We build service vehicles for housing estates and sell them through dealers. Estate managers now ask for a driverless outdoor delivery robot that takes parcels from the gatehouse to the door.

1. It carries 50 kg of parcels, all of which may lie in the larger of two separately locked compartments. The larger takes a carton 430 wide, 500 deep and 550 mm high; the smaller takes one of 165 x 500 x 240 mm. Both load from the left side, seen in the direction of travel.
2. It works 8 hours a day at an average of 165 W, and charges from our dealers' 48 V, 15 A chargers, which have a pilot contact.
3. It drives at 1.5 m/s on level paths. It goes up and down wet 8° ramps with 2° of cross-fall, and over 10 mm lips.
4. Over everything that sticks out, it is at most 800 mm wide, 1,500 long and 1,600 high. It turns round on a path 2.2 m wide.
5. Empty, it weighs at most 160 kg, for the dealers' tail lifts.
6. It carries our navigation kit: a 16-beam lidar (1/4-20 screw, two 4 mm pins 88 mm apart) with a clear view all round to 15° below level, and two satellite antennas (5/8-11 thread) at least 1 m apart.
7. It stops for people. If it still touches someone while creeping, it stops without crushing. Its bumpers bear a foot, 800 N at a corner, and an open door bears 100 N at its free edge.
8. With no power, an attendant can push it away and open both compartments.
9. It stays outdoors in rain and road spray.
10. With hand tools, dealers change the battery, a lock or a dented outer panel without disturbing the navigation kit.
11. We expect 100 a year, with changes to the outside between batches, at a built cost of about 14,000 euros.

**Design reasoning**

**What the paths ask of it**

1. **Loads.** I budget 120 kg empty. The tally of pieces comes nearer 141 kg, an estimate to be weighed, so I work with 191 kg laden, its centre about 541 mm behind the front face and 464 mm up. At the brief's limit of 210 kg laden, an 8° ramp needs 2,060 N x (0.139 + 0.02 rolling) = 328 N. That is 21 N m at each of two driven 260 mm wheels.

2. **Turning.** Car steering with a 593 mm wheelbase and 35° of lock sweeps a circle of about 3 m, too wide for the path. Two rear wheels driven at different speeds turn the robot about the middle of their axle. The farthest point, a front bumper corner, is then 962 mm out, so the circle is 1.92 m.

3. **Where the load lies.** Over the rear axle, parcels would sit above tyres, drives and battery. I put the large compartment ahead of the wheels with its floor at 280 mm, and the small one above the power bay. The price is that much of the payload rests on free castors.

**Staying on four wheels, and stopping on two**

4. **Front end.** Four wheels fixed to a stiff frame would rock on uneven paving. Both castors therefore sit on a beam that swings ±5° on a 17 mm shaft, which gives each castor 15 mm up or down (175 x sin 5°). Rubber buffers end the travel. There are no springs; pneumatic tyres take the shocks. The castors share about 870 N and are rated 100 kg each. Two 6003 bearings carry the shaft.

5. **Lips.** A 150 mm castor meeting a 10 mm lip needs 0.58 of its load as push. Both together need about 500 N, or 32 N m a wheel and friction of 0.51. That works in the dry. In the wet the robot must take lips at an angle, one castor at a time.

6. **Slopes.** Only the rear tyres brake. Nose first down a wet 8° ramp (friction 0.4), they hold s = 0.4 x (313 − 464 s)/593 = 0.16 g, and the slope alone takes 0.14 g. Tail first they hold about 0.3 g. So the robot turns about on the level and descends tail first at 0.5 m/s. It drives at 1.5 m/s only where fall and cross-fall stay within 2°.

**Each driven wheel**

7. **Torque.** A 400 W servo gives 1.27 N m x 25 x 0.9 = 28.6 N m through a right-angle reducer, against 21 needed. At 3,000 rpm the wheel runs 1.63 m/s. The spring brake holds 1.5 x 25 = 37.5 N m. In normal driving a wheel gets 35 N m at most, within the reducer's 50. The drivers can reach 80 for a lip at a creep, which must be agreed with the reducer's maker.

8. **Bearings.** The reducer must not carry the robot. The axle runs in two 6205 bearings 25 mm apart in its own housing. With 500 N on the tyre, 68.5 mm outboard of the inner bearing, and 400 N sideways at the ground in a skid, the outer one sees (500 x 68.5 + 400 x 130)/25 = 3.5 kN, against a static rating of 7.8.

9. **Cradle.** One 5 mm folded U holds both drives. At the 36 mm hole in its cheek, wheel load and a sideways skid at friction 0.8 give 127 N m on 475 mm³, or 268 MPa with the cheek taken alone. S235 would yield, so it is S355. The hole's notch and fatigue aren't in that sum; they must be worked out before release.

**A body that can change every year**

10. **Frame and skins.** A self-supporting sheet body loses its shear panels to the two doors. I weld a frame of 25 and 40 x 25 mm tube and hang 2 mm aluminium skins on it. Steel skins of 1.5 mm would weigh about twice as much. A new outside then means mostly new laser programs; only the roof lids and the hot-bent panels need new forms. That serves the cost aim.

11. **Doors.** Each is a 1.5 mm aluminium pan on two outside hinges, with aluminium and steel sections bonded along three of its edges. A slotted stay above the compartment holds it by friction and stops it at 110°. The 100 N push puts about 550 N into the larger door's stay (100 x 570/104). The locks stay shut without power; keyed cables at the rear lift their bolts.

12. **Panels that leave alone.** The end skins are screwed from below and slide out under the roof cap, so mast and antennas stay put.

**Touching people gently**

13. **Seeing.** From 1.5 m/s at 0.7 m/s² and 0.1 s of reaction, it stops in 1.76 m. The sonars see 2.1 m past the bumper. Four corner lidars scan level planes close round the body.

14. **Touching.** Near anything the bumper creeps at 0.08 m/s at most, its corners in a turn included. A tripped safety edge then stops it in 4 + 9 = 13 mm at 0.36 m/s², or 16 with the usual fifth in hand, inside the edge's 20 mm of overtravel. From 0.1 m/s it would take 5 + 14 = 19 mm, and 23 with that fifth. Past hedges, doorways and parked cars, where someone can step in unseen, it keeps to the same creep. Sideways, the corner lidars stand 16 mm outside the edge, and the flanks have none, so a touch there in a turn may not trip it. Edges must cover both before release.

15. **Bumper.** The hoop behind the edge is a closed 30 x 10 x 2 tube in S355 with four ribs. I estimate 220 MPa at the outer screw under the 800 N foot, against 355; to be tested.

**The navigation kit**

16. **Mast and antennas.** A folded steel mast lifts the lidar 240 mm above the roof. At 15° down, the view from the lower edge of its window passes 26 mm over the front antenna, the nearest obstacle beyond the mast itself. The antennas stand on brackets at the two ends, 1,158 mm apart.

**Power and leads**

17. A 48 V, 35 Ah iron phosphate pack gives 1,680/165 = 10.2 h, and 8.1 h once aged to 80% of its capacity; 30 Ah would then give only 7.0 h. It weighs about 19 kg, 3 more than 30 Ah would. Its case of 330 x 210 x 180 mm holds 135 Wh a litre; one 290 mm long would have to hold 153. Switchgear sits above it and faces the rear hatch; computer and boards lie on a deck under two roof lids. The 48 V supply cables stay in the rear bay. Signal leads rise beside the liners through grommets, and those to outer panels part at plugs. There are no hoses.

**Making, at 100 a year**

- Frame: sawn tube, drilled in jigs, MIG welded and powder coated. Square cuts only; one tube serves several places.
- Skins, doors, liners, brackets: laser cut and folded. Most inside radii equal the sheet's thickness, and shims take up the frame's welding error.
- Axles, hubs, housings, rocker shaft: turned C45. Hangers: milled 6061.
- Lidar hoods, door pulls, hub caps: nylon powder printing, free of tools.
- Roof lids: thermoformed ASA with 5° of draft. Black panels: polycarbonate, cut and, where they wrap a corner, bent hot.
- Bought: motors, reducers, wheels, castors, locks, hinges, safety edges, sensors and electrics.

**Assembly**

1. Weld and coat the frame; set rivet nuts.
2. Fit drives, rocker, belly pan and power floor.
3. Slide in both liners; fit left panel, locks and wheels.
4. Fit the front end; hang the doors.
5. Lower the deck; lay the harness.
6. Fit roof cap, mast, lids and antennas.
7. Fit the rear end, then the right skin.
8. Slide in the battery; close the hatch.

For service, the battery leaves through the hatch once its cover is off and two screws are out, and a lock comes out on its plate after four.

**Check against the brief**

- Payload and cartons: met; the doorways are 489 x 612 and 190 x 272 mm, about 8 mm narrower where a lock's inside release pin stands in, and 567 mm is free in depth. All 50 kg at the middle of one cross tube under the larger floor gives about 25 MPa, against 235.
- 8 hours: met by calculation when new, 10.2 h. Not shown when aged: 8.1 h leaves only 2% in hand, before any cold; to be tested with an aged, cold pack, and a larger one fitted if it falls short. Charger: met for 15 A, by a 20 A socket and a relay that its pilot closes; its plug and end voltage (54.8 V) are to be confirmed.
- 1.5 m/s: met on level paths in clear view; missed past hedges, doorways and parked cars, where it creeps at 0.08 m/s.
- Wet 8° ramps: to be tested, and downhill only tail first.
- 10 mm lips: missed square on in the wet, where friction is 0.4 and 0.51 is needed. At an angle, to be tested; if that fails, it needs larger castors.
- Size: met, 710 of 800 wide over the corner lidars, 1,318 of 1,500 long, 1,443 of 1,600 high. Turning: met, 1.92 of 2.2 m.
- Mass: about 141 kg by tally, under the 160 allowed but over my own budget; to be weighed.
- Navigation kit: met, by the view and spacing above, a 1/4-20 screw, two 4 mm pins 88 mm apart and 5/8-11 stalks.
- Stopping and contact: missed at the corner lidars and flanks, which need safety edges; the rest is to be tested. Someone who steps in unseen above creeping speed is hit harder than the edge can absorb. Past hedges, doorways and parked cars it therefore only creeps, which costs time: 10 m take 125 s instead of 7. A faster cap there needs trials which show that such a hit does no injury.
- Foot on a bumper, push on a door: to be tested.
- No power: met for the compartments, by keyed releases. Hand levers free the brakes, but the effort of pushing it against the 25:1 reducers is to be tested.
- Rain: to be tested.
- Dealer repairs: met for battery, locks, and side and end panels, though the small corner lidars come off with an end skin. Missed for a dented roof cap, which carries the mast. May dealers take mast and antennas off for that one panel, and realign them?
- Changes between batches: met for the metal skins; other lids or wrapped panels need new forms.
- Cost: not costed, so the 14,000 euros isn't shown; parts and assembly must be priced before release. Tube, folded sheet and printed parts without dedicated moulds serve it.

The model below still carries the mast on the roof cap. I hold back its release until the question about that panel is answered and all that is named above as due before release is done.

design.py (build123d, millimetres) builds the pieces and their assembly, and ends with product, the parts list, where each made piece names the folder of its shop programs. Its other words: bodies: what moves as one, the first standing still; joins: how the copies of a body hold; joints: a tree, each at 0 in the pose drawn; stops: copies that meet at the end of a range; loops: pins that close a linkage; couples: gears, screws, belts and cables; rolls: how it runs on the floor; cables: drawn only; order: each copy with the way it comes from, and how far; show: about six seconds of the product at work; along: threaded on before the wire is fixed; bends: pressed aside as the other moves; carries: the load of its use; yearly: how many are made in a year; spec: the ratings, loads, sizes and flows of such a product; drives: what moves each axis; tools: tool points with their payload; unit: two parts of one bought reducer or screw. Part 1 of 5:

FILE: design.py
"""Outdoor delivery robot: two lockers, two driven rear wheels, two castors on a rocker, a lidar mast.

x runs from the front face to the rear, the doors face -y.
"""

import math
from functools import cache

from build123d import *


UP, DOWN, FORE, AFT, LEFT, RIGHT = (0, 0, 1), (0, 0, -1), (-1, 0, 0), (1, 0, 0), (0, -1, 0), (0, 1, 0)
SIDES = (-1, 1)  # left, right
CLEAR = {3: 3.4, 4: 4.5, 5: 5.5, 6: 6.6, 8: 9, 10: 11}  # ISO 273 clearance holes
PITCH = {3: 0.5, 4: 0.7, 5: 0.8, 6: 1, 8: 1.25, 10: 1.5, 12: 1.5, 16: 2, 18: 1, 20: 1.5, 22: 1.5}
CLINCH_HOLE = {4: 5.4, 5: 6.4}
STANDOFF_HOLE = {3: 4.2, 4: 7.1}
HEAD_HOLE = 9  # in a tube's near wall, so that an M4 head bears on the far one
PANEL_PLAY = 0.3  # round the neck of a switch, lamp or gland
TIGHT = 0.02  # interference of a bearing's seat

# Body
LENGTH, HALF, ROOF, CORNER = 1070, 305, 1100, 55
FLAT = HALF - CORNER  # half width of the flat end faces
HEM, BELT, EAVE, BROW = 140, 957, 928, 55
SKIN, THIN, PLATE = 2, 1.5, 3
EDGE_BREAK = 0.3  # on the cut edges that a hand reaches
SHARP_HOLE = 11.5  # smaller holes stay sharp, for clinch nuts and screws
SEAM, END_SEAM = 2, 3  # under the cap band; at the ends a skin's clinch nuts slide out through it
END_WRAP = CORNER + 1

# Welded frame
SQUARE, DEEP, TUBE_WALL, TUBE_R = 25, 40, 2, 3
RAIL_WALL = 1.5  # of the long and short rails, above the base
INNER, OUTER = 257, 282
RAIL_Y = (INNER + OUTER) / 2
BASE, FLOOR, SHELF, RING = 240, 280, 620, BELT - SKIN
SHIM = 2  # room between a folded skin and the frame; a shim 1, 2 or 3 thick is picked to fill it
POST_FOOT = HEM + SKIN + SHIM
FRONT_BAY, MIDDLE = 57, 630
REAR_BAY, REAR_POST = MIDDLE + DEEP, LENGTH - FRONT_BAY
END_X = FRONT_BAY - SQUARE / 2
FLOOR_CROSS_X, MIDDLE_CROSS_X = 462.5, REAR_BAY - SQUARE / 2
RIVET_NUT, SMALL_NUT, PIN_HOLE, VENT = 11, 6, 10.2, 5  # holes for M8 and M4 rivet nuts, and for a stay's pin
RIVET_HEAD = {RIVET_NUT: 12.4, SMALL_NUT: 7}
SKIN_SCREW_Z = (360, 560, 660, 860)
LONG_EAVE_X, SHORT_EAVE_X, EAVE_SCREW_Z = (100, 340, 590), (820, 980), RING - SQUARE / 2
SILL_SCREW_X = (120, 340, 560)
TIE_SCREW_Y, SUPPORT_SCREW_Y = (-150, 150), (-30, 30)
LONG_SCREW_X, SHORT_SCREW_X = (130, 540), (730, 868)
FLOOR_SCREW_X = (700, 985)
BUMPER_TUBE_X, BUMPER_SCREW_X, BUMPER_SCREW_Y = FRONT_BAY - DEEP / 2, 27, (-226, -75, 75, 226)
SETTING = 4  # length of the slots in which a piece is set at assembly

# Rear wheels
AXLE_X, TYRE_D, TYRE_W, RIM_D, CAP_D, CAP_TILT = 818, 260, 70, 160, 156, 10
AXLE_Z = TYRE_D / 2

# Drive, measured outward from the cradle's cheek
CHEEK_Y, CRADLE_T, CRADLE_L, CRADLE_Z, CRADLE_TOP = 175, 5, 150, 70, 272
DRIVE_RAIL_Y = CHEEK_Y + SQUARE / 2
RATIO, REDUCER, REDUCER_PILOT, REDUCER_PCD, INPUT_Z, MOTOR_X = 25, 80, 60, 86, -42, -112
MOTOR, MOTOR_L, MOTOR_PILOT, MOTOR_PCD, MOTOR_SHAFT = 60, 148, 50, 70, 14  # 60 mm servo flange
WHEEL_BEARING = (25, 52, 15)  # 6205
FLANGE_D, FLANGE_T, BARREL_D, HOUSING_L, SPACER_L = 104, 10, 66, 62, 10
SPACER = (31, WHEEL_BEARING[0] + 0.2, SPACER_L)
BEARING_Z = (FLANGE_T, FLANGE_T + WHEEL_BEARING[2] + SPACER_L)
CLIP_Z = BEARING_Z[1] + WHEEL_BEARING[2]
CLIP_GROOVE = (55, 2.15)  # DIN 472, 52 x 2
SEAL_Z, SEAL_D = 54, 35
SEAT_D, AXLE_START, AXLE_END = 20, -50, 120
KEY_W, KEY_L, KEY_DEPTH, KEY_Z = 6, 25, 3.5, (-26, 76.5)  # DIN 6885 A
KEYWAY_TO = SEAT_D / 2 + 2.8
HUB_D, HUB_BOSS, HUB_FACE, HUB_T, HUB_END, WHEEL_PCD = 120, 44, 90, 10, 95, 100
RIM_Z, RIM_WEB, RIM_LIP, CAP_SCREW_R = 51, 8, (170, 2), 49
LEVER_X, LEVER_Z, LEVER_L, LEVER_BAR, LEVER_THROW = -200, -2, 108, (6, 8), 25  # the brake's hand release
BELLY_T, BELLY_HALF, BELLY_SCREW_Y, BELLY_SCREW_X, BELLY_SCREW_Z = 2, 160, (-120, 120), 765, 260

# Rocker and castors
ROCKER_X, ROCKER_Z, ROCK = 180, 216, 5
BEAM_W, BEAM_HALF, BEAM_TOP, BEAM_TIP = 126, 279, 234, 212
CASTOR_Y, CASTOR_H, CASTOR_D, CASTOR_W, TRAIL = 175, 190, 150, 50, 45
CASTOR_HOLES = [(x, y) for x in (-40, 40) for y in (-52.5, 52.5)]  # 105 x 80 plate
PIVOT_BEARING = (17, 35, 10)  # 6003
PIVOT_RING = (22, 17.2, 16)
HANGER_T, HANGER_R, HANGER_EAR, HANGER_HALF, HANGER_SCREW_Y, HANGER_HOLE = 20, 25, 12, 48, 37, 30
HANGER_X = BEAM_W / 2 + PIVOT_RING[2] + PIVOT_BEARING[2]  # outer faces
PIVOT_SHANK, PIVOT_THREAD = HANGER_X + PIVOT_RING[2] - 1, 24  # from the middle
BUFFER_H = 23

# Bumpers
TRAY_Z, TRAY_HALF, TRAY_NOSE, TRAY_STEP, TRAY_TAIL = 118, 258, -74, 8, 62
REAR_TRAY_MORE = 36
HOOP_H, HOOP_T, HOOP_HALF, HOOP_R, HOOP_END = 30, 10, 307, 50, 35  # a flat tube under the tray's nose; width and radius over its outside
HOOP_WALL, HOOP_EDGE_R, HOOP_PLUG = 2, 3, (2, 8)  # the plug's head and shank
HOOP_Z = TRAY_Z - SKIN - HOOP_H / 2
EDGE_DEPTH, EDGE_CARRIER = 32, 8  # the safety edge trips after 4, and gives 20 more before its carrier
EDGE_SCREW_Y, EDGE_SCREW_X, EDGE_LEAD_Y = (-250, -85, 85, 250), 20, 30  # along the nose, and on each leg
BUMPER_RIB_Y, BUMPER_RIB_TAIL, DRIVER_HOLE = (-240, -61, 61, 240), 12, 8

# End faces
PANEL_LOW = (523, 570, 618)  # black panel's lower edge: middle, start and end of the corner
REAR_PANEL_LOW = 595
REAR_PANEL_WING = [(END_WRAP, REAR_PANEL_LOW), (98, 608), (125, 650), (123, 886), (72, EAVE), (72, BELT), (END_WRAP, BELT)]
BAND_LOW, BAND_HIGH = 162, (288, 254, 238)
TAIL_BAND_HIGH = (258, 254, 238)
HINGE_NOTCH = 81  # degrees round the corner, where panel and band stop short of the cargo hinges
BAR_Z, BAR_L, BAR_H, BAR_SCREW_Y = 239, 452, 22, (-210, 210)
BAR_T, BAR_SCREW_SINK = 8, 3
LEAD_HOLE, LEAD_COUPLING = 14, (10, 4, 45)  # the hole passes a lead's plug; outside, cable and length of plug and socket
SONAR = [(-200, 388), (200, 388)]
POD_REACH, POD_R, POD_T, POD_SADDLE, POD_LIDAR, POD_WINDOW = 95, 38, 12, 28, 68, (4, 29)
POD_Z = {"front": 538, "rear": 572, "low": 222}
POD_SCREW_ANGLE, POD_SCREW_DROP, POD_SCREW_SEAT, POD_LEAD_DROP, POD_LEAD_SLOT, POD_LIDAR_SCREW, POD_SCREW_SINK = 25, 20, 61, 18, 6, 16, 2
SERVICE, SERVICE_LAP, SERVICE_R = (320, 286), 20, 12
SERVICE_Z = FLOOR + PLATE + SERVICE[1] / 2  # its sill is level with the rear floor
COVER, COVER_GASKET_T, COVER_LIFT = [size + 2 * SERVICE_LAP for size in SERVICE], 3, 2
COVER_VENTS, VENT_L, HOOD = [(side * 50, 380) for side in SIDES], 58, (92, 96, 24)
MAIN_SWITCH, CHARGE_SOCKET = (215, 480), (-215, 480)
RELEASE_LOCKS, RELEASE_DEPTH, RELEASE_PULL = [(-215, 525), (-215, 565)], 40, 12  # for the cargo and the locker door
SWITCH_BARREL, SWITCH_FLANGE, SWITCH_SCREW, SWITCH_STUD = 44, 5, 31, (11, -54)
SWITCH_SCREWS = [(MAIN_SWITCH[0], MAIN_SWITCH[1] + side * SWITCH_SCREW) for side in SIDES]

# Sides
SILL_TOP, GAP, SKIN_FLANGE, SKIN_END = 167, 3, 46, REAR_POST - SHIM
CLEAT_Y, CLEAT_Z, CLEAT_STEP, CLEAT_W, CLEAT_NOTCH, SIDE_FLANGE = HALF - SKIN - COVER_LIFT, (320, 900), 8, 24, 40, 14  # the right skin's landing
CLEAT_SCREW_X, CLEAT_SCREW_Z, LANDING_SCREW_X, LANDING_SCREW_Z = FRONT_BAY + 22, (340, 520, 700, 880), (250, 440, 630, 820), 911
ARCH_X, ARCH_R = AXLE_X - 8, TYRE_D / 2 + 20
TRIM = [(385, HEM), (398, 166), (626, 237), (648, 250), (692, 355), (716, 368), (932, 368), (955, 345), (955, 170)]
TRIM_ARCH = [(938, 170), (AXLE_X, 238), (678, 180)]
TRIM_SKIRT = [(645, 105), (425, 105)]
TRIM_SCREWS = [(450, 152), (655, 215), (725, 335), (920, 335)]
SILL_LAMP, SILL_LAMP_AT, SILL_LAMP_SCREW = (180, 24), (518, 126), 70

# Doors: front edge, rear edge, lower edge
DOOR_TOP, DOOR_DEPTH = EAVE - GAP, 20
DOORS = {"cargo": (61, 624, SILL_TOP + GAP), "locker": (674, 938, 600)}
DOOR_KNEE, DOOR_RISE = 400, 70
PULL, PULL_INSET, PULL_Z = (36, 125), 72, {"cargo": 578, "locker": 770}
HINGE_L = {"cargo": 124, "locker": 66}
HINGE_Z = {"cargo": (222, 702), "locker": (612, 842)}
HINGE_AHEAD, HINGE_PROUD, KNUCKLE, HINGE_PIN, LEAF, DOOR_SWING = 6.5, 8.5, 12, 6, 4, 110
HINGE_FOOT_X, HINGE_FOOT_Z, HINGE_LEAF_Y = -10, 12, 20

# Liners, seals and locks
LINER_MOUTH, LINER_TOP, LINER_R, LINER_AHEAD, LINER_BEHIND = -296, 900, 15, 26, 40
LINER_FLOOR = {"cargo": FLOOR, "locker": SHELF}
LOCK_Z, LOCK_Y, LOCK, LOCK_SCREW_Z, BOLT, BOLT_X, BOLT_THROW = {"cargo": 580, "locker": 745}, -266, (36, 35, 60), (8, 52), 10, 22, 10
LOCK_OUTLETS, LOCK_SOCKET = {"board": 12, "guard": 30, "release": 48}, (10, 12)  # heights on the lock's inboard face
LOCK_WINDOW, LOCK_WINDOW_Y, LOCK_PLATE_LAP = (90, 116), -235, (7, 16)  # the plate laps less toward the door's seal
CARGO_HATCH, CARGO_HATCH_Z, CARGO_HATCH_LAP = (450, 524), 598, 20  # in the liner's front wall
ACCESS_HOLE, ACCESS_Z = 12, {"cargo": SKIN_SCREW_Z[::3], "locker": SKIN_SCREW_Z[2:]}  # in line with the quarter panel's screws
FASCIA_LAP, FASCIA_TOP, STIFFENER = 9, DOOR_TOP - 1, 18
STRIKER_W, STRIKER_DROP, STRIKER_STUD_Z, STRIKER_PLAY = 24, 3, (-17, -72), (3, 8)  # play in the fascia: before the striker, and behind it, where it swings
CHANNEL_W = STRIKER_W + 4 * SKIN
RELEASE, RELEASE_Z = 6, 25  # the release pin opens a door from inside
DRIP_X, DRIP_Z, DRIP_FALL, DRIP_BACK = (655, 954), 597.5, 3, 610  # the tray under the locker door
HEAD_SEAL_X = {"cargo": (62, 628), "locker": (672, 1008)}
LIP_PRESS = 0.3  # a seal's lip is drawn so far into what it presses on
HINGE_JAMB = {"cargo": FRONT_BAY, "locker": REAR_BAY}  # the faces that bound a door's gaps
LATCH_JAMB = {"cargo": MIDDLE - SKIN, "locker": 948.5}

# Door stays, above the liners
STAY_X = {"cargo": (160, 220), "locker": (80, 115)}  # the pivot on the door and the pin in the rail, behind the hinge
STAY_Y, STAY_W, STAY_PIN, STAY_PIN_L, STAY_BUSH = -288, 20, 10, 48, (10, 6.4, 4)
RIB_TOP = DOOR_TOP - THIN
STAY_Z = RIB_TOP - PLATE - STAY_BUSH[2]
PIN_WASHER = (20, 10.5, 2)
CLIP_SEAT = STAY_Z - 2 * PIN_WASHER[2]  # under a friction washer and a steel one
SPRING_SEAT = STAY_Z + PLATE + PIN_WASHER[2]

# Roof
LIDS = {"front": (337.5, 395, 480), "rear": (855, 290, 480)}  # middle, length, width
LID_SHEET, LID_WALL = 3.3, 3  # before and after forming
LID_H, LID_R, LID_DRAFT, LID_LIFT, LID_SCREW_INSET, HATCH_LAP = 17, 20, 5, 4, 20, (35, 50)
LID_SCREW_ROWS = {"front": (4, 5), "rear": (3, 5)}  # 125 apart at most
HATCH_R, COAMING_H = 17, 14
GASKET_T, GASKET_W, GASKET_R, SEALING_WASHER = 6, 12, LID_R + 2.5, 1.5
SCREEN, SCREEN_X = (280, 350, 3), 332
SCREEN_BODY = (254, 326, 31)
MAST_X, MAST_TOP, MAST_W, MAST_CROWN, MAST_FOOT, MAST_KNEE, MAST_TOE, MAST_LEG, MAST_LINTEL = 645, 1340, 96, 78, 212, 42, 258, 44, 1272
MAST_SCREWS = [(MAST_X + x, y * 240) for x in (-25, 25) for y in SIDES]
ROOF_SCREWS = [(x, y * 212) for x in (200, 945) for y in SIDES]
PILLAR_D, PILLAR_L, PILLAR_THREAD = 14, ROOF - SKIN - BELT, 16
LIDAR_D, LIDAR_BANDS, LIDAR_DOWEL = 116, (24, 81, 103), 44
STAND, STAND_SCREW_Y, CAMERA, CAMERA_SCREW_Y = (70, 80, 70), 30, (44, 46, 42), 14
MAST_GLAND, PUCK_AT, PUCK_STUD, BEACON_X = (574, 110), (574, 14), 14, 928
LIDAR_DROP, COUPLING = ((580, 57, MAST_TOP - 4), (*MAST_GLAND, ROOF + 50)), (14, 6, 46)  # the lidar's lead hangs before the right leg
BRACKET_W, BRACKET_Z, BRACKET_TOP, BRACKET_SCREW_Y, BRACKET_SCREW_Z = 70, 963, 993, (-25, 25), 974
SUPPORT_W, SUPPORT_Z = BRACKET_W + 20, RING + PLATE  # the band's support stands clear of the end skin's flange
ANTENNA_REACH = {"front": 24, "rear": 64}
STALK_D, STALK_L, STALK_THREAD, ANTENNA_D = 18, 115, 18, 148
ANTENNA_THREAD = (15.875, 25.4 / 11)  # 5/8-11 UNC survey mount
STOP_Y, BROW_GLAND_Y = -160, -60
BUTTONS = [(-120, 1016), (-120, 983)]
SIDE_CAMERA, MARKER = (606, 1052), (988, 1064)
FAN_AT, FAN, FAN_PITCH, SPEAKER_AT, SPEAKER_PITCH, REAR_GLAND = (-150, 1030), 80, 71.5, (150, 1030), 53, (60, 1060)

# Electrics. A case has its size and the middles of its copies.
DECK_X, FLOOR_X, FLOOR_HALF = (60, 1010), (672, 1008), 300
GROMMET_HOLE, SMALL_GROMMET = 32, 20
APRON_GAP, APRON_SCREW_Y, APRON_GROMMET, MIDDLE_GROMMETS = 1, (-200, 200), (20, -180), [(615, -110), (615, 110)]
DECK_GROMMETS = [(84, 120), (84, -120), (606, 170), (606, -170), (960, 130), (960, -130)]
FLOOR_GROMMETS = [(960, -150)]
BATTERY, BATTERY_X, TRAY_WALL, TRAY_STOP = (330, 210, 180), 845, 56, 20
EAR_X, EAR_Y, EAR_LOW, EAR_SCREW_Y = BATTERY[0] / 2 - SKIN, 130, 16, 120  # the battery's ears, from the middle of its tray
EAR_SCREWS = [(EAR_X, side * EAR_SCREW_Y, (EAR_LOW + TRAY_WALL) / 2) for side in SIDES]
STRAP_X, STRAP_W, STRAP_SCREW_Y = 875, 60, 131
TRAY_STUDS = [(BATTERY_X + x, y) for x in (-110, 110) for y in (-70, 70)]
PAD, PAD_FITTED, PAD_Y = (36, 20, 6), 4.5, 90
FLOOR_CASES = {"Servo driver": ((140, 86, 34), [(755, -250), (755, 250)]), "Converter 24 V": ((62, 80, 32), [(877, 250)]), "Converter 12 V": ((62, 80, 32), [(963, 250)]),
               "Brake chopper": ((130, 80, 40), [(925, -245)])}
DECK_CASES = {"Computer": ((200, 180, 66), [(337, -85)]), "Router": ((110, 70, 28), [(262, 115)]), "Positioning unit": ((100, 90, 36), [(410, 120)]),  # under the front lid
              "Data unit": ((76, 60, 24), [(798, 0)]), "Fuse block": ((90, 60, 32), [(908, 0)]), "Remote receiver": ((44, 30, 16), [(915, -90)])}  # under the rear lid
AIR_WAYS = [((150, 0), (70, 300)), ((540, 0), (100, 240)), ((740, 150), (30, 160)), ((740, -150), (30, 160))]  # middle, size
CASE_EAR, CASE_SCREW_INSET, PLUG, PLUG_PITCH = 10, 12, (12, 10, 8), 15
CASE_PLUGS = {
    "Servo driver": {LEFT: ("power", "safety", "phases", "brake", "encoder", "CAN in", "CAN out")},
    "Converter 24 V": {LEFT: ("in", "out")},
    "Converter 12 V": {LEFT: ("in", "out")},
    "Brake chopper": {RIGHT: ("bus",)},
    "Computer": {AFT: ("speaker", "left camera", "power", "rear pod", "camera", "serial", "rear low pod", "CAN", "right camera", "doors"),
                 FORE: ("front pod", "Ethernet", "screen", "front low pod")},
    "Router": {LEFT: ("Ethernet", "power", "lidar"), RIGHT: ("antenna",)},
    "Data unit": {LEFT: ("serial", "power"), RIGHT: ("antenna",)},
    "Remote receiver": {LEFT: ("signal",)},
    "Positioning unit": {LEFT: ("front antenna", "serial", "rear antenna", "power")},
    "Fuse block": {LEFT: ("data unit", "computer", "door board", "screen"), RIGHT: ("in", "chassis board", "router", "positioning unit")},
}
DIN_RAIL_X, DIN_RAIL_Z, DIN_RAIL_L, DIN_SCREW = STRAP_X + STRAP_W / 2 + 2 * SKIN, 527, 208, 92  # above the battery, facing the service cover
TERMINALS = {  # on the lower and on the upper shoulder
    "Breaker": (("in",), ("out", "charge")),
    "Charge relay": (("minus",), ("plus", "socket", "plugged")),
    "Fuse terminals": (("minus", "charge", "12 V"), ("plus", "24 V", "drives")),
    "Contactor": (("chopper", "left", "precharge", "right"), ("mirror", "in", "coil", "precharge feed")),
    "Safety relay": (("left", "front edge", "rear edge", "right", "supply"), ("charger", "feedback", "stop", "reset", "cargo door", "locker door", "board", "drives")),
    "Precharge relay": (("out",), ("coil", "in", "enable")),
}
DIN_GEAR = {"Breaker": (-75, 18, 72), "Charge relay": (-50, 27, 66), "Fuse terminals": (-18, 34, 56), "Contactor": (19, 36, 66), "Safety relay": (61, 45, 100),
            "Precharge relay": (94, 18, 72)}  # y, width, height
BOARDS = {"chassis": ((830, 130), (130, 90)), "door": ((830, -130), (90, 60))}  # middle, size
BOARD_T, BOARD_INSET, BOARD_LIFT = 1.6, 5, 10
SOCKET_X, SOCKET_Y = (-48, -36, -24, -11, 11, 24, 36, 48), 38
SOCKETS = {  # JST XH, PH and VH, from the middle of the board
    "chassis": {**{name: (x, SOCKET_Y) for name, x in zip(("head lamp", "left sill lamp", "right sill lamp", "left marker", "right marker", "beacon", "fan", "tail lamp"), SOCKET_X)},
                **{name: (x, -SOCKET_Y) for name, x in zip(("sonar 1", "sonar 2", "start", "remote", "computer", "drivers", "sonar 3", "sonar 4"), SOCKET_X)},
                "supply": (58, 15), "safety": (58, -15)},
    "door": {"cargo lock": (-22, 22), "locker lock": (22, 22), "serial": (-22, -22), "computer": (-8, -22), "supply": (22, -22)},
}


# ---------------------------------------------------------------- features

def strip(points, t, r=None):
    """Section of a bent sheet that lies to the left of the points; r is the inside radius."""
    r = r or t
    line = [Vector(p) for p in points]
    ways = [(b - a).normalized() for a, b in zip(line, line[1:])]
    lefts = [Vector(-w.Y, w.X) for w in ways]
    mitres = [lefts[0], *((a + b) / (1 + a.dot(b)) for a, b in zip(lefts, lefts[1:])), lefts[-1]]
    other = [p + m * t for p, m in zip(line, mitres)]
    with BuildSketch() as section:
        Polygon(*line, *reversed(other), align=None)
        for k in range(1, len(line) - 1):
            outside, inside = (line[k], other[k]) if ways[k - 1].cross(ways[k]).Z > 0 else (other[k], line[k])
            fillet(section.vertices().sort_by_distance(outside)[0], r + t)
            fillet(section.vertices().sort_by_distance(inside)[0], r)
    return section.sketch


def flange(a, b, out, fold, rise, t):
    """Folds a flange on the edge a to b of a sheet's outer face; the bend adds 2 t along out."""
    plane = Plane(a, x_dir=out, z_dir=Vector(out).cross(Vector(fold)))
    run = Vector(b) - Vector(a)
    extrude(plane * strip([(-t, 0), (2 * t, 0), (2 * t, rise)], t), run.length, dir=run.normalized())


def break_edges(sheet, size, t=SKIN, where=lambda edge, normal: True):
    """Breaks the edges of a sheet's outline and openings, on both its sides."""
    if size:
        normals = {}
        for face in sheet.faces():
            for edge in face.outer_wire().edges() + [edge for wire in face.inner_wires() if wire.length > math.pi * SHARP_HOLE for edge in wire.edges()]:
                normals.setdefault(edge, []).append(face.normal_at(edge @ 0.5))
        creases = {edge: pair for edge, pair in normals.items() if pair[0].get_angle(pair[-1]) > 30}
        chamfer([edge for edge, pair in creases.items() if not math.isclose(edge.length, t) and any(where(edge, normal) for normal in pair)], size)


def holes(points, d, way, depth):
    """Round holes from each point along way."""
    with Locations(*[Plane(p, z_dir=way) for p in points]):
        Cylinder(d / 2, depth, align=(Align.CENTER, Align.CENTER, Align.MIN), mode=Mode.SUBTRACT)


def block(xs, ys, zs, mode=Mode.ADD):
    """A box between two values on each axis."""
    with Locations((min(xs), min(ys), min(zs))):
        Box(*(abs(b - a) for a, b in (xs, ys, zs)), align=Align.MIN, mode=mode)


def rod(d, start, end, at=Plane.XY, mode=Mode.ADD):
    """A cylinder along the normal of a plane."""
    with Locations(at.offset((start + end) / 2)):
        Cylinder(d / 2, abs(end - start), mode=mode)


def spin(profile):
    """Revolves (diameter, z) corners about z."""
    with BuildSketch(Plane.XZ) as section:
        Polygon(*[(d / 2, z) for d, z in profile], align=None)
    revolve(section.sketch, Axis.Z)


def relief(d, start, end):
    """The groove in which a thread runs out."""
    add(ring(d + 10, d, end - start).moved(Pos(0, 0, start)), mode=Mode.SUBTRACT)


def ring(outside, inside, length, edge=0):
    with BuildPart() as part:
        rod(outside, 0, length)
        rod(inside, 0, length, mode=Mode.SUBTRACT)
        if edge:
            chamfer(part.edges().filter_by(GeomType.CIRCLE), edge)
    return part.part


def square_pattern(pitch_circle):
    return [(x * pitch_circle / math.sqrt(8), y * pitch_circle / math.sqrt(8)) for x in SIDES for y in SIDES]


def corners(size, inset):
    return [(x * (size[0] / 2 - inset), y * (size[1] / 2 - inset)) for x in SIDES for y in SIDES]


def round_edge(size, inset, rows):
    """Evenly spaced points round a rectangle."""
    xs, ys = ([(length - 2 * inset) * (k / (count - 1) - 0.5) for k in range(count)] for length, count in zip(size, rows))
    return [(x, y) for x in xs for y in ys if x in (xs[0], xs[-1]) or y in (ys[0], ys[-1])]


def round_about(middle, pitch):
    return [(middle[0] + y, middle[1] + z) for y, z in corners((pitch, pitch), 0)]


def wrap(proud, low, high, leg):
    """A sheet round one end of the body, standing proud of its surface, with legs back to x = leg."""
    with BuildSketch(Plane.XY.offset(low)) as plan:
        with Locations((LENGTH, 0)):
            RectangleRounded(2 * (LENGTH + proud), 2 * (HALF + proud), CORNER + proud)
            RectangleRounded(2 * (LENGTH + proud - SKIN), 2 * (HALF + proud - SKIN), CORNER + proud - SKIN, mode=Mode.SUBTRACT)
        split(bisect_by=Plane.YZ.offset(leg), keep=Keep.BOTTOM)
    extrude(plan.sketch, high - low, dir=UP)


def radial(side, angle):
    """The outward direction on a front corner, from 0 (ahead) to 90 (sideways)."""
    return Vector(-math.cos(math.radians(angle)), side * math.sin(math.radians(angle)), 0)


def on_corner(side, angle, z, proud=0):
    return Vector(CORNER, side * FLAT, z) + radial(side, angle) * (CORNER + proud)


def trim_corners(height, beyond):
    """Trims both corners of a wrap between height(angle) and beyond, square to the sheet."""
    for side in SIDES:
        sections = [Wire.make_polygon([on_corner(side, a, z, proud) for proud, z in ((-8, height(a)), (8, height(a)), (8, beyond), (-8, beyond))]) for a in range(0, 91, 15)]
        add(Solid.make_loft(sections), mode=Mode.SUBTRACT)


def trim_bow(heights, beyond):
    """Trims a wrap along a bow over the end face that runs on round both corners."""
    middle, start, end = heights
    with BuildSketch(Plane.YZ) as bow:
        with BuildLine():
            ThreePointArc((-FLAT, start), (0, middle), (FLAT, start))
            Polyline((FLAT, start), (FLAT, beyond), (-FLAT, beyond), (-FLAT, start))
        make_face()
    extrude(bow.sketch, 10, both=True, mode=Mode.SUBTRACT)
    trim_corners(lambda angle: start + (end - start) * angle / 90, beyond)


def end_holes(points, d):
    """Holes through the sheets of an end face, at (y, z)."""
    holes([(-2 * SKIN, y, z) for y, z in points], d, AFT, 4 * SKIN)


def side_holes(points, d, side=-1):
    """Holes through the sheets of a side, at (x, z)."""
    holes([(x, side * (HALF + 2 * SKIN), z) for x, z in points], d, (0, -side, 0), 4 * SKIN)


def hinge_notches():
    """Keeps a sheet that is taped on the front left corner clear of the cargo hinges' knuckles."""
    for z in HINGE_Z["cargo"]:
        corner = [on_corner(-1, angle, z - 1, proud) for angle, proud in ((HINGE_NOTCH, -8), (HINGE_NOTCH, 8), (95, 8), (95, -8))]
        extrude(Face(Wire.make_polygon(corner)), HINGE_L["cargo"] + 2, dir=UP, mode=Mode.SUBTRACT)


def pod_holes(side, top):
    for angle, drop, d in (*[(45 + way * POD_SCREW_ANGLE, POD_SCREW_DROP, CLINCH_HOLE[4]) for way in SIDES], (45, POD_LEAD_DROP, LEAD_HOLE)):
        holes([on_corner(side, angle, top - drop, -2 * SKIN)], d, radial(side, angle), 4 * SKIN)


def bar_holes():
    end_holes([(y, BAR_Z) for y in BAR_SCREW_Y], CLINCH_HOLE[4])
    end_holes([(0, BAR_Z)], LEAD_HOLE)


def vent_slots(middle, length, count):
    with BuildSketch(Plane.YZ) as slots:
        with Locations(middle), GridLocations(1, 9, 1, count):
            SlotOverall(length, 5)
    extrude(slots.sketch, 2 * SKIN, both=True, mode=Mode.SUBTRACT)


# ---------------------------------------------------------------- frame

def hinge_feet(door):
    return [z + dz for z in HINGE_Z[door] for dz in (HINGE_FOOT_Z, HINGE_L[door] - HINGE_FOOT_Z)]


def stay_ends(door):
    """A stay's pivot on the shut door, its pin in the frame, and how far apart they are with the door wide open."""
    hinge = Vector(DOORS[door][0] - HINGE_AHEAD, -HALF - HINGE_PROUD, STAY_Z)
    pivot, pin = (Vector(hinge.X + x, y, STAY_Z) for x, y in zip(STAY_X[door], (STAY_Y, -RAIL_Y)))
    return pivot, pin, (pin - hinge - (pivot - hinge).rotate(Axis.Z, -DOOR_SWING)).length


# Each tube: its way, its section, where it starts and ends, and its holes as (places, face, diameter).
# One tube serves several places; the holes that stay empty there vent it.
TUBES = {
    "Hinge post": (UP, (SQUARE, SQUARE), POST_FOOT, RING, [(hinge_feet("cargo"), LEFT, SMALL_NUT)]),
    "Corner post": (UP, (SQUARE, SQUARE), POST_FOOT, RING, [(SKIN_SCREW_Z, AFT, SMALL_NUT)]),
    "Middle post": (UP, (DEEP, SQUARE), BASE, RING, [(SKIN_SCREW_Z, FORE, SMALL_NUT), (hinge_feet("locker"), LEFT, SMALL_NUT)]),
    "Side rail": (AFT, (SQUARE, DEEP), FRONT_BAY, MIDDLE, [(LONG_SCREW_X, UP, SMALL_NUT), (SILL_SCREW_X, LEFT, SMALL_NUT), ([ROCKER_X], DOWN, RIVET_NUT)]),
    "Drive rail": (AFT, (SQUARE, DEEP), REAR_BAY, REAR_POST, [(FLOOR_SCREW_X, UP, SMALL_NUT)]),
    "Long rail": (AFT, (SQUARE, SQUARE), FRONT_BAY, MIDDLE, [(LONG_SCREW_X, UP, SMALL_NUT), (LONG_EAVE_X, RIGHT, SMALL_NUT), ([stay_ends("cargo")[1].X], UP, PIN_HOLE)]),
    "Short rail": (AFT, (SQUARE, SQUARE), REAR_BAY, REAR_POST, [(SHORT_SCREW_X, UP, SMALL_NUT), (SHORT_EAVE_X, RIGHT, SMALL_NUT), ([stay_ends("locker")[1].X], UP, PIN_HOLE)]),
    "Base cross": (RIGHT, (DEEP, SQUARE), -INNER, INNER, [(BELLY_SCREW_Y, AFT, SMALL_NUT), (APRON_SCREW_Y, UP, SMALL_NUT)]),
    "Pivot cross": (RIGHT, (DEEP, SQUARE), -INNER, INNER, [((-HANGER_SCREW_Y, HANGER_SCREW_Y), DOWN, RIVET_NUT), ([0], UP, VENT)]),
    "Bumper tube": (RIGHT, (SQUARE, DEEP), -INNER, INNER, [(BUMPER_SCREW_Y, DOWN, RIVET_NUT), ([0], AFT, VENT)]),
    "Top tie": (RIGHT, (SQUARE, SQUARE), -INNER, INNER, [(SUPPORT_SCREW_Y, UP, SMALL_NUT), (TIE_SCREW_Y, UP, CLEAR[5]), (TIE_SCREW_Y, DOWN, HEAD_HOLE)]),
}
OFF_MIDDLE = {("Middle post", LEFT): (DEEP - SQUARE) / 2, ("Bumper tube", DOWN): BUMPER_SCREW_X - BUMPER_TUBE_X}  # rows of holes that are shifted along x


def tube_wall(name):
    return RAIL_WALL if name in ("Long rail", "Short rail") else TUBE_WALL


def tube_plane(way):
    return Plane((0, 0, 0), x_dir={UP: AFT, AFT: RIGHT, RIGHT: UP}[way], z_dir=way)


def tube_holes(name):
    """Mouth, face and diameter of each hole."""
    way, (w, h), _, _, rows = TUBES[name]
    across = tube_plane(way).x_dir
    for places, face, d in rows:
        shift = Vector(OFF_MIDDLE.get((name, face), 0), 0, 0)
        for place in places:
            yield Vector(way) * place + Vector(face) * ((w if across.dot(Vector(face)) else h) / 2) + shift, Vector(face), d


def tube(name):
    (way, (w, h), start, end, _), wall = TUBES[name], tube_wall(name)
    with BuildPart() as part:
        with BuildSketch(tube_plane(way).offset(start)):
            RectangleRounded(w, h, TUBE_R)
            RectangleRounded(w - 2 * wall, h - 2 * wall, TUBE_R - wall, mode=Mode.SUBTRACT)
        extrude(amount=end - start)
        if (way, start) == (UP, POST_FOOT):  # the foot is open from below
            chamfer(part.edges().group_by(Axis.Z)[0], EDGE_BREAK)
        for mouth, face, d in tube_holes(name):
            with Locations(Plane(mouth, z_dir=face)):
                if d in RIVET_HEAD:
                    CounterSinkHole(d / 2, RIVET_HEAD[d] / 2, wall + 1, 90)
                else:
                    Hole(d / 2, h if d == PIN_HOLE else wall + 1)
    return part.part


def make_hinge_post():
    return tube("Hinge post")


def make_corner_post():
    return tube("Corner post")


def make_middle_post():
    return tube("Middle post")


def make_side_rail():
    return tube("Side rail")


def make_drive_rail():
    return tube("Drive rail")


def make_long_rail():
    return tube("Long rail")


def make_short_rail():
    return tube("Short rail")


def make_base_cross():
    return tube("Base cross")


def make_pivot_cross():
    return tube("Pivot cross")


def make_bumper_tube():
    return tube("Bumper tube")


def make_top_tie():
    return tube("Top tie")


CRADLE_TAPS = [(BELLY_SCREW_X - AXLE_X, y, CRADLE_Z) for y in BELLY_SCREW_Y]


def make_drive_cradle(edge=EDGE_BREAK):
    with BuildPart() as part:
        section = strip([(-CHEEK_Y, CRADLE_TOP), (-CHEEK_Y, CRADLE_Z), (CHEEK_Y, CRADLE_Z), (CHEEK_Y, CRADLE_TOP)], CRADLE_T, 8)
        extrude(Plane.YZ * section, CRADLE_L / 2, both=True)
        holes([(0, -CHEEK_Y, AXLE_Z)], REDUCER_PILOT + 1, RIGHT, 2 * CHEEK_Y)
        holes([(x, -CHEEK_Y, AXLE_Z + z) for x, z in square_pattern(REDUCER_PCD)], CLEAR[8], RIGHT, 2 * CHEEK_Y)
        holes([(0, -CHEEK_Y, (AXLE_Z + FLANGE_D / 2 + BASE) / 2)], 36, RIGHT, 2 * CHEEK_Y)
        holes([(0, 0, CRADLE_Z)], 20, UP, CRADLE_T)  # drain
        holes(CRADLE_TAPS, 4, UP, CRADLE_T)
        break_edges(part, edge, CRADLE_T)
    return part.part


def make_belly_pan(edge=EDGE_BREAK):
    front, low = FLOOR_CROSS_X + SQUARE / 2, CRADLE_Z - BELLY_T
    with BuildPart() as part:
        section = strip([(front, FLOOR - 5), (front, low + 70), (front + 70, low), (BELLY_SCREW_X + 15, low)], BELLY_T)
        extrude(Plane.XZ * section, BELLY_HALF, both=True)
        holes([(BELLY_SCREW_X, y, low) for y in BELLY_SCREW_Y], CLEAR[4], UP, BELLY_T)
        holes([(front, y, BELLY_SCREW_Z) for y in BELLY_SCREW_Y], CLEAR[5], AFT, BELLY_T)
        holes([(front + 110, y, low) for y in (-60, 0, 60)], 12, UP, BELLY_T)  # drains
        break_edges(part, edge, BELLY_T)
    return part.part


# ---------------------------------------------------------------- rear drive

HOUSING_OUTSIDE = [(FLANGE_D - 1, 0), (FLANGE_D, 0.5), (FLANGE_D, FLANGE_T - 0.5), (FLANGE_D - 1, FLANGE_T), (BARREL_D + 2, FLANGE_T),
                   (BARREL_D, FLANGE_T + 1), (BARREL_D, HOUSING_L - 1), (BARREL_D - 2, HOUSING_L)]
HOUSING_SEAT = WHEEL_BEARING[1] + 0.01  # H7: the outer rings stand still under the load, and slide in
HOUSING_BORE = [(WHEEL_BEARING[1] + 2, HOUSING_L), (HOUSING_SEAT, HOUSING_L - 1), (HOUSING_SEAT, FLANGE_T), (45, FLANGE_T)]
HOUSING_RECESS = [(45, 3.5), (REDUCER_PILOT + 0.04, 3.5), (REDUCER_PILOT + 0.04, 0.5), (REDUCER_PILOT + 1, 0)]


def make_bearing_housing():
    with BuildPart() as part:
        spin(HOUSING_OUTSIDE + HOUSING_BORE + HOUSING_RECESS)
        rod(CLIP_GROOVE[0], CLIP_Z, CLIP_Z + CLIP_GROOVE[1], mode=Mode.SUBTRACT)
        holes(square_pattern(REDUCER_PCD), CLEAR[8], UP, FLANGE_T)
    return part.part


AXLE_SEAT, JOURNAL = SEAT_D - 0.03, WHEEL_BEARING[0] + 0.01  # f7, k5
AXLE_INNER = [(AXLE_SEAT - 2, AXLE_START), (AXLE_SEAT, AXLE_START + 1), (AXLE_SEAT, 4), (30, 4), (31, 4.5)]
AXLE_OUTER = [(31, FLANGE_T), (JOURNAL, FLANGE_T), (JOURNAL, CLIP_Z - 1.5), (WHEEL_BEARING[0] - 2, CLIP_Z - 0.5), (AXLE_SEAT, CLIP_Z - 0.5),
              (AXLE_SEAT, HUB_END - 4), (AXLE_SEAT - 2, HUB_END - 3), (16, HUB_END - 3), (16, AXLE_END - 1.5), (13, AXLE_END)]
AXLE_RELIEF = (13, HUB_END - 3, HUB_END + 1)


def make_axle():
    with BuildPart() as part:
        spin([(0, AXLE_START), *AXLE_INNER, *AXLE_OUTER, (0, AXLE_END)])
        relief(*AXLE_RELIEF)
        with BuildSketch(Plane.YZ.offset(SEAT_D / 2 - KEY_DEPTH)):
            with Locations(*[(0, z) for z in KEY_Z]):
                SlotOverall(KEY_L, KEY_W, rotation=90)
        extrude(amount=KEY_W, mode=Mode.SUBTRACT)
    return part.part


def make_bearing_spacer():
    return ring(*SPACER, 0.3)


HUB_BACK = [(SEAT_D + 1, CLIP_Z), (32, CLIP_Z), (32, CLIP_Z + 1), (SEAL_D, CLIP_Z + 3.5), (SEAL_D, HOUSING_L + 3), (HUB_BOSS - 2, HOUSING_L + 3), (HUB_BOSS, HOUSING_L + 4),
            (HUB_BOSS, HUB_FACE - HUB_T - 2), (HUB_BOSS + 4, HUB_FACE - HUB_T), (HUB_D - 1, HUB_FACE - HUB_T), (HUB_D, HUB_FACE - HUB_T + 0.5)]
HUB_FRONT = [(HUB_D, HUB_FACE - 0.5), (HUB_D - 1, HUB_FACE), (HUB_BOSS, HUB_FACE), (HUB_BOSS, HUB_END - 1), (HUB_BOSS - 2, HUB_END), (SEAT_D + 1, HUB_END)]


def make_hub():
    with BuildPart() as part:
        spin([(SEAT_D, CLIP_Z + 0.5), *HUB_BACK, *HUB_FRONT, (SEAT_D, HUB_END - 0.5)])
        block((0, KEYWAY_TO), (-KEY_W / 2, KEY_W / 2), (CLIP_Z, HUB_END), Mode.SUBTRACT)
        holes([(x, y, HUB_FACE) for x, y in square_pattern(WHEEL_PCD)], 10, DOWN, HUB_T)
    return part.part


def make_hub_cap():
    face, web = RIM_Z + TYRE_W + 0.5, HUB_FACE + RIM_WEB
    window = CAP_SCREW_R - 21
    with BuildPart() as part:
        spin([(0, face), (CAP_D, face), (CAP_D, face + 1.5), (CAP_D - 14, face + 4.5), (0, face + 4.5)])
        block((-22, 22), (-CAP_D, CAP_D), (face + 2.5, face + 5), Mode.SUBTRACT)
        with BuildSketch(Plane.XY.offset(face)), Locations(*[(0, side * CAP_SCREW_R) for side in SIDES]):
            RectangleRounded(28, 2 * (CAP_SCREW_R - window), 6)
        extrude(amount=5, mode=Mode.SUBTRACT)
        for side in SIDES:  # a leg and a foot behind each window
            block((-8, 8), (side * (window - 3), side * window), (web, face))
            block((-8, 8), (side * window, side * (CAP_SCREW_R + 6)), (web, web + 3))
        holes([(0, side * CAP_SCREW_R, web) for side in SIDES], CLEAR[4], UP, 3)
    return part.part


# ---------------------------------------------------------------- rocker

def make_rocker_beam(edge=EDGE_BREAK):
    web, top, tip = CASTOR_H - ROCKER_Z, BEAM_TOP - ROCKER_Z, BEAM_TIP - ROCKER_Z
    with BuildPart() as part:
        section = strip([(-BEAM_W / 2, top), (-BEAM_W / 2, web), (BEAM_W / 2, web), (BEAM_W / 2, top)], PLATE)
        extrude(Plane.XZ * section, BEAM_HALF, both=True)
        with BuildSketch(Plane.YZ):
            Polygon((40, top), (BEAM_HALF, tip), (BEAM_HALF, top), align=None)
            mirror(about=Plane.YZ)
        extrude(amount=BEAM_W, both=True, mode=Mode.SUBTRACT)
        holes([(-BEAM_W / 2, 0, 0)], PIVOT_BEARING[0] + 0.3, AFT, BEAM_W)
        holes([(x, side * CASTOR_Y + y, web) for side in SIDES for x, y in CASTOR_HOLES], CLEAR[10], UP, PLATE)
        holes([(0, side * 65, web) for side in SIDES], 60, UP, PLATE)
        break_edges(part, edge, PLATE)
    return part.part


HANGER_TOP, HANGER_FILLET = BASE - ROCKER_Z, 4.5
HANGER_SEAT = PIVOT_BEARING[1] - TIGHT  # N7


def make_hanger():
    with BuildPart() as part:
        with BuildSketch() as outline:
            Circle(HANGER_R)
            Rectangle(2 * HANGER_R, HANGER_TOP, align=(Align.CENTER, Align.MIN))
            split(bisect_by=Plane.XZ.offset(-HANGER_TOP), keep=Keep.TOP)
            with Locations((0, HANGER_TOP - HANGER_EAR / 2)):
                Rectangle(2 * HANGER_HALF, HANGER_EAR)
            fillet([v for v in outline.vertices() if abs(v.Y - HANGER_TOP + HANGER_EAR) < 0.1 and abs(v.X) < HANGER_HALF - 1], HANGER_FILLET)
        extrude(amount=-HANGER_T)
        rod(HANGER_HOLE, -HANGER_T, 0, mode=Mode.SUBTRACT)
        with Locations((0, 0, 0)):
            CounterSinkHole(HANGER_SEAT / 2, HANGER_SEAT / 2 + 0.5, PIVOT_BEARING[2], 90)
        holes([(side * HANGER_SCREW_Y, HANGER_TOP, -HANGER_T / 2) for side in SIDES], CLEAR[8], LEFT, HANGER_EAR)
    return part.part


PIVOT_D, PIVOT_END = PIVOT_BEARING[0] - 0.01, PIVOT_SHANK + PIVOT_THREAD  # g6
PIVOT_TIP = [(PIVOT_D, PIVOT_SHANK - 4.5), (16, PIVOT_SHANK - 4), (16, PIVOT_END - 1.5), (13, PIVOT_END)]
PIVOT_RELIEF = (13, PIVOT_SHANK - 4, PIVOT_SHANK)


def make_pivot_shaft():
    with BuildPart() as part:
        spin([(0, 0), (PIVOT_D, 0), *PIVOT_TIP, (0, PIVOT_END)])
        relief(*PIVOT_RELIEF)
        mirror(about=Plane.XY)
    return part.part


def make_pivot_ring():
    return ring(*PIVOT_RING, 0.3)


PIVOT_SLEEVE = (22, 18, BEAM_W - 2 * PLATE)


def make_pivot_sleeve():
    return ring(*PIVOT_SLEEVE)


# ---------------------------------------------------------------- bumpers

def bumper_tray(edge, *line):
    with BuildPart() as part:
        extrude(Plane.XZ * strip([(TRAY_TAIL, HEM), *line], SKIN), TRAY_HALF, both=True)
        holes([(BUMPER_SCREW_X, y, HEM) for y in BUMPER_SCREW_Y], CLEAR[8], DOWN, SKIN)
        break_edges(part, edge)
    return part.part


def make_front_tray(edge=EDGE_BREAK):
    return bumper_tray(edge, (TRAY_STEP, HEM), (TRAY_STEP, TRAY_Z), (TRAY_NOSE, TRAY_Z))


def make_rear_tray(edge=EDGE_BREAK):
    return bumper_tray(edge, (TRAY_NOSE - REAR_TRAY_MORE, HEM))


def bumper_rib(*line):
    """A web under a tray, from the hoop back past the screws; line is its upper edge, from the hoop. Its hole lets a driver reach the screw in the hoop's leg."""
    (nose, top), under = line[0], HEM - SKIN
    with BuildPart() as part:
        with BuildSketch(Plane.XZ):
            Polygon(*line, (FRONT_BAY, under), (FRONT_BAY, under - BUMPER_RIB_TAIL), (BUMPER_SCREW_X, top - HOOP_H), (nose, top - HOOP_H), align=None)
            with Locations((nose - HOOP_T - TRAY_NOSE + EDGE_SCREW_X, top - HOOP_H / 2)):
                Circle(DRIVER_HOLE / 2, mode=Mode.SUBTRACT)
        extrude(amount=PLATE / 2, both=True)
    return part.part

def make_front_bumper_rib():
    step, low, high = TRAY_STEP + SKIN, TRAY_Z - SKIN, HEM - SKIN
    return bumper_rib((TRAY_NOSE + HOOP_T, low), (step, low), (step, high - PLATE), (step + PLATE, high))


def make_rear_bumper_rib():
    return bumper_rib((TRAY_NOSE - REAR_TRAY_MORE + HOOP_T, HEM - SKIN))


def make_bumper_shim():
    with BuildPart() as part:
        with BuildSketch(), Locations((BUMPER_TUBE_X, 0)):
            RectangleRounded(DEEP, 2 * (BUMPER_RIB_Y[-1] + 2), 3)
        extrude(amount=SHIM)
        holes([(BUMPER_SCREW_X, y) for y in BUMPER_SCREW_Y], CLEAR[8] + 1, UP, SHIM)
    return part.part


def hoop_line(out, end=HOOP_END):
    """The corners of a line that runs round the hoop's outside, so far out from it."""
    return [(end, HOOP_HALF + out), (TRAY_NOSE - out, HOOP_HALF + out), (TRAY_NOSE - out, -HOOP_HALF - out), (end, -HOOP_HALF - out)]


HOOP_PATH, HOOP_BEND = [(x, y, HOOP_Z) for x, y in hoop_line(-HOOP_T / 2, HOOP_END - HOOP_PLUG[0])], HOOP_R - HOOP_T / 2
EDGE_SCREWS = [*[(Vector(TRAY_NOSE, y, HOOP_Z), Vector(FORE)) for y in EDGE_SCREW_Y],  # on the hoop's outside, and the way out
               *[(Vector(EDGE_SCREW_X, side * HOOP_HALF, HOOP_Z), Vector(0, side, 0)) for side in SIDES]]
EDGE_LEAD = (TRAY_NOSE, EDGE_LEAD_Y, HOOP_Z)


def make_bumper_hoop():
    """A closed section, so that its free corners bear a foot or a push from the side."""
    with BuildPart() as part:
        with BuildLine():
            FilletPolyline(*HOOP_PATH, radius=HOOP_BEND)
        with BuildSketch(Plane.YZ.shift_origin((0, *HOOP_PATH[0][1:])).offset(HOOP_PATH[0][0])):
            RectangleRounded(HOOP_T, HOOP_H, HOOP_EDGE_R)
            offset(amount=-HOOP_WALL, mode=Mode.SUBTRACT)
        sweep()
        for point, out in EDGE_SCREWS:
            holes([point], CLEAR[4], -out, HOOP_WALL)
            holes([point - out * HOOP_T], HEAD_HOLE, out, HOOP_WALL)
        holes([EDGE_LEAD], LEAD_HOLE, AFT, HOOP_T)
    return part.part


# ---------------------------------------------------------------- skins

def end_skin(part, pod_z, edge):
    """What the front and the rear skin share: the wrap, its hidden flanges, and the holes of lamp, sonars and pods.
    Both flanges are screwed from below, so the skin slides out under the roof cap."""
    wrap(0, HEM + 2 * SKIN, BELT - 2 * SKIN, END_WRAP)
    break_edges(part, edge)
    reach = FLAT - 8
    flange((0, -reach, BELT - 2 * SKIN), (0, reach, BELT - 2 * SKIN), UP, AFT, FRONT_BAY, SKIN)
    flange((0, -reach, HEM + 2 * SKIN), (0, reach, HEM + 2 * SKIN), DOWN, AFT, FRONT_BAY + 3, SKIN)
    holes([(END_X, y, BELT) for y in TIE_SCREW_Y], CLINCH_HOLE[4], DOWN, SKIN)
    block((END_X - SQUARE / 2 - SETTING, FRONT_BAY), (-SUPPORT_W / 2 - SETTING, SUPPORT_W / 2 + SETTING), (RING, BELT), Mode.SUBTRACT)
    holes([(BUMPER_SCREW_X, y, HEM) for y in BUMPER_SCREW_Y], CLEAR[8] + 1, UP, SKIN)
    bar_holes()
    end_holes(SONAR, 18 + PANEL_PLAY)
    pod_holes(1, pod_z)
    pod_holes(-1, POD_Z["low"])


def make_front_skin(edge=EDGE_BREAK):
    with BuildPart() as part:
        end_skin(part, POD_Z["front"], edge)
    return part.part


SERVICE_SCREWS = [(y, SERVICE_Z + z) for y, z in round_edge(COVER, SERVICE_LAP / 2, (4, 4))]
HOOD_SCREWS = [point for vent in COVER_VENTS for point in round_about(vent, FAN_PITCH)]


def make_rear_skin(edge=EDGE_BREAK):
    with BuildPart() as part:
        end_skin(part, POD_Z["rear"], edge)
        with BuildSketch(Plane.YZ), Locations((0, SERVICE_Z)):
            RectangleRounded(*SERVICE, SERVICE_R)
        extrude(amount=SKIN, mode=Mode.SUBTRACT)
        end_holes(SERVICE_SCREWS, CLINCH_HOLE[4])
        end_holes([CHARGE_SOCKET, *RELEASE_LOCKS], 22 + PANEL_PLAY)
        end_holes([MAIN_SWITCH], SWITCH_BARREL + 2 * PANEL_PLAY)
        end_holes(SWITCH_SCREWS, CLEAR[5])
    return part.part


def make_service_cover(edge=EDGE_BREAK):
    with BuildPart() as part:
        with BuildSketch(Plane.YZ.offset(-COVER_LIFT)), Locations((0, SERVICE_Z)):
            RectangleRounded(*COVER, SERVICE_R)
        extrude(amount=-SKIN)
        end_holes(SERVICE_SCREWS, CLEAR[4])
        end_holes(HOOD_SCREWS, CLINCH_HOLE[4])
        for vent in COVER_VENTS:
            vent_slots(vent, VENT_L, 6)
        break_edges(part, edge)
    return part.part


def make_cover_gasket():
    with BuildPart() as part:
        with BuildSketch(Plane.YZ), Locations((0, SERVICE_Z)):
            RectangleRounded(*COVER, SERVICE_R)
            RectangleRounded(*SERVICE, SERVICE_R, mode=Mode.SUBTRACT)
        extrude(amount=-COVER_GASKET_T)
        end_holes(SERVICE_SCREWS, CLEAR[5])
    return part.part


def make_front_panel():
    with BuildPart() as part:
        wrap(SKIN, PANEL_LOW[0] - 5, BELT, CORNER)
        trim_bow(PANEL_LOW, PANEL_LOW[0] - 10)
        hinge_notches()
    return part.part


def make_rear_panel():
    with BuildPart() as part:
        wrap(SKIN, REAR_PANEL_LOW, BELT, CORNER)
    return part.part


def wing(side):
    """The black rear panel runs on over a side skin. It parts where the skins do, so that each comes off alone."""
    with BuildSketch(Plane.XZ.offset(-side * HALF)) as outline:
        Polygon(*[(LENGTH - x, z) for x, z in REAR_PANEL_WING], align=None)
    extrude(outline.sketch, SKIN, dir=(0, side, 0))


def make_left_wing():
    with BuildPart() as part:
        wing(-1)
    return part.part


def make_right_wing():
    with BuildPart() as part:
        wing(1)
        side_holes([(LENGTH - CLEAT_SCREW_X, z) for z in CLEAT_SCREW_Z[2:]], CLEAR[8], 1)
    return part.part


def lamp_band(heights):
    wrap(SKIN, BAND_LOW, heights[0] + 5, CORNER)
    trim_bow(heights, heights[0] + 10)
    bar_holes()
    pod_holes(-1, POD_Z["low"])


def make_lamp_band():
    with BuildPart() as part:
        lamp_band(BAND_HIGH)
        hinge_notches()
    return part.part


def make_tail_band():
    with BuildPart() as part:
        lamp_band(TAIL_BAND_HIGH)
    return part.part


def side_skin(side, front, rear, deep):
    """A side sheet with a flange at each end, the wheel's arch and the holes of its trim."""
    y = side * HALF
    line = [(front, y - side * deep), (front, y), (rear, y), (rear, y - side * deep)]
    extrude(Plane.XY.offset(HEM) * strip(line[::-side], SKIN), EAVE - SEAM - HEM, dir=UP)
    side_holes([(ARCH_X, AXLE_Z)], 2 * ARCH_R, side)
    side_holes([p for p in TRIM_SCREWS if p[0] > front], CLINCH_HOLE[4], side)


LANDING_SCREWS = [(x, LANDING_SCREW_Z) for x in LANDING_SCREW_X]
SIDE_SCREWS = [(x, z) for x in (CLEAT_SCREW_X, LENGTH - CLEAT_SCREW_X) for z in CLEAT_SCREW_Z] + LANDING_SCREWS
LANDING_Z = CLEAT_Z[1] + SEAM


def make_right_skin(edge=EDGE_BREAK):
    """It is screwed on from outside, to the cleats and the eave strip."""
    with BuildPart() as part:
        side_skin(1, FRONT_BAY, REAR_POST, SIDE_FLANGE)
        side_holes(SIDE_SCREWS, CLEAR[6], 1)
        break_edges(part, edge)
    return part.part
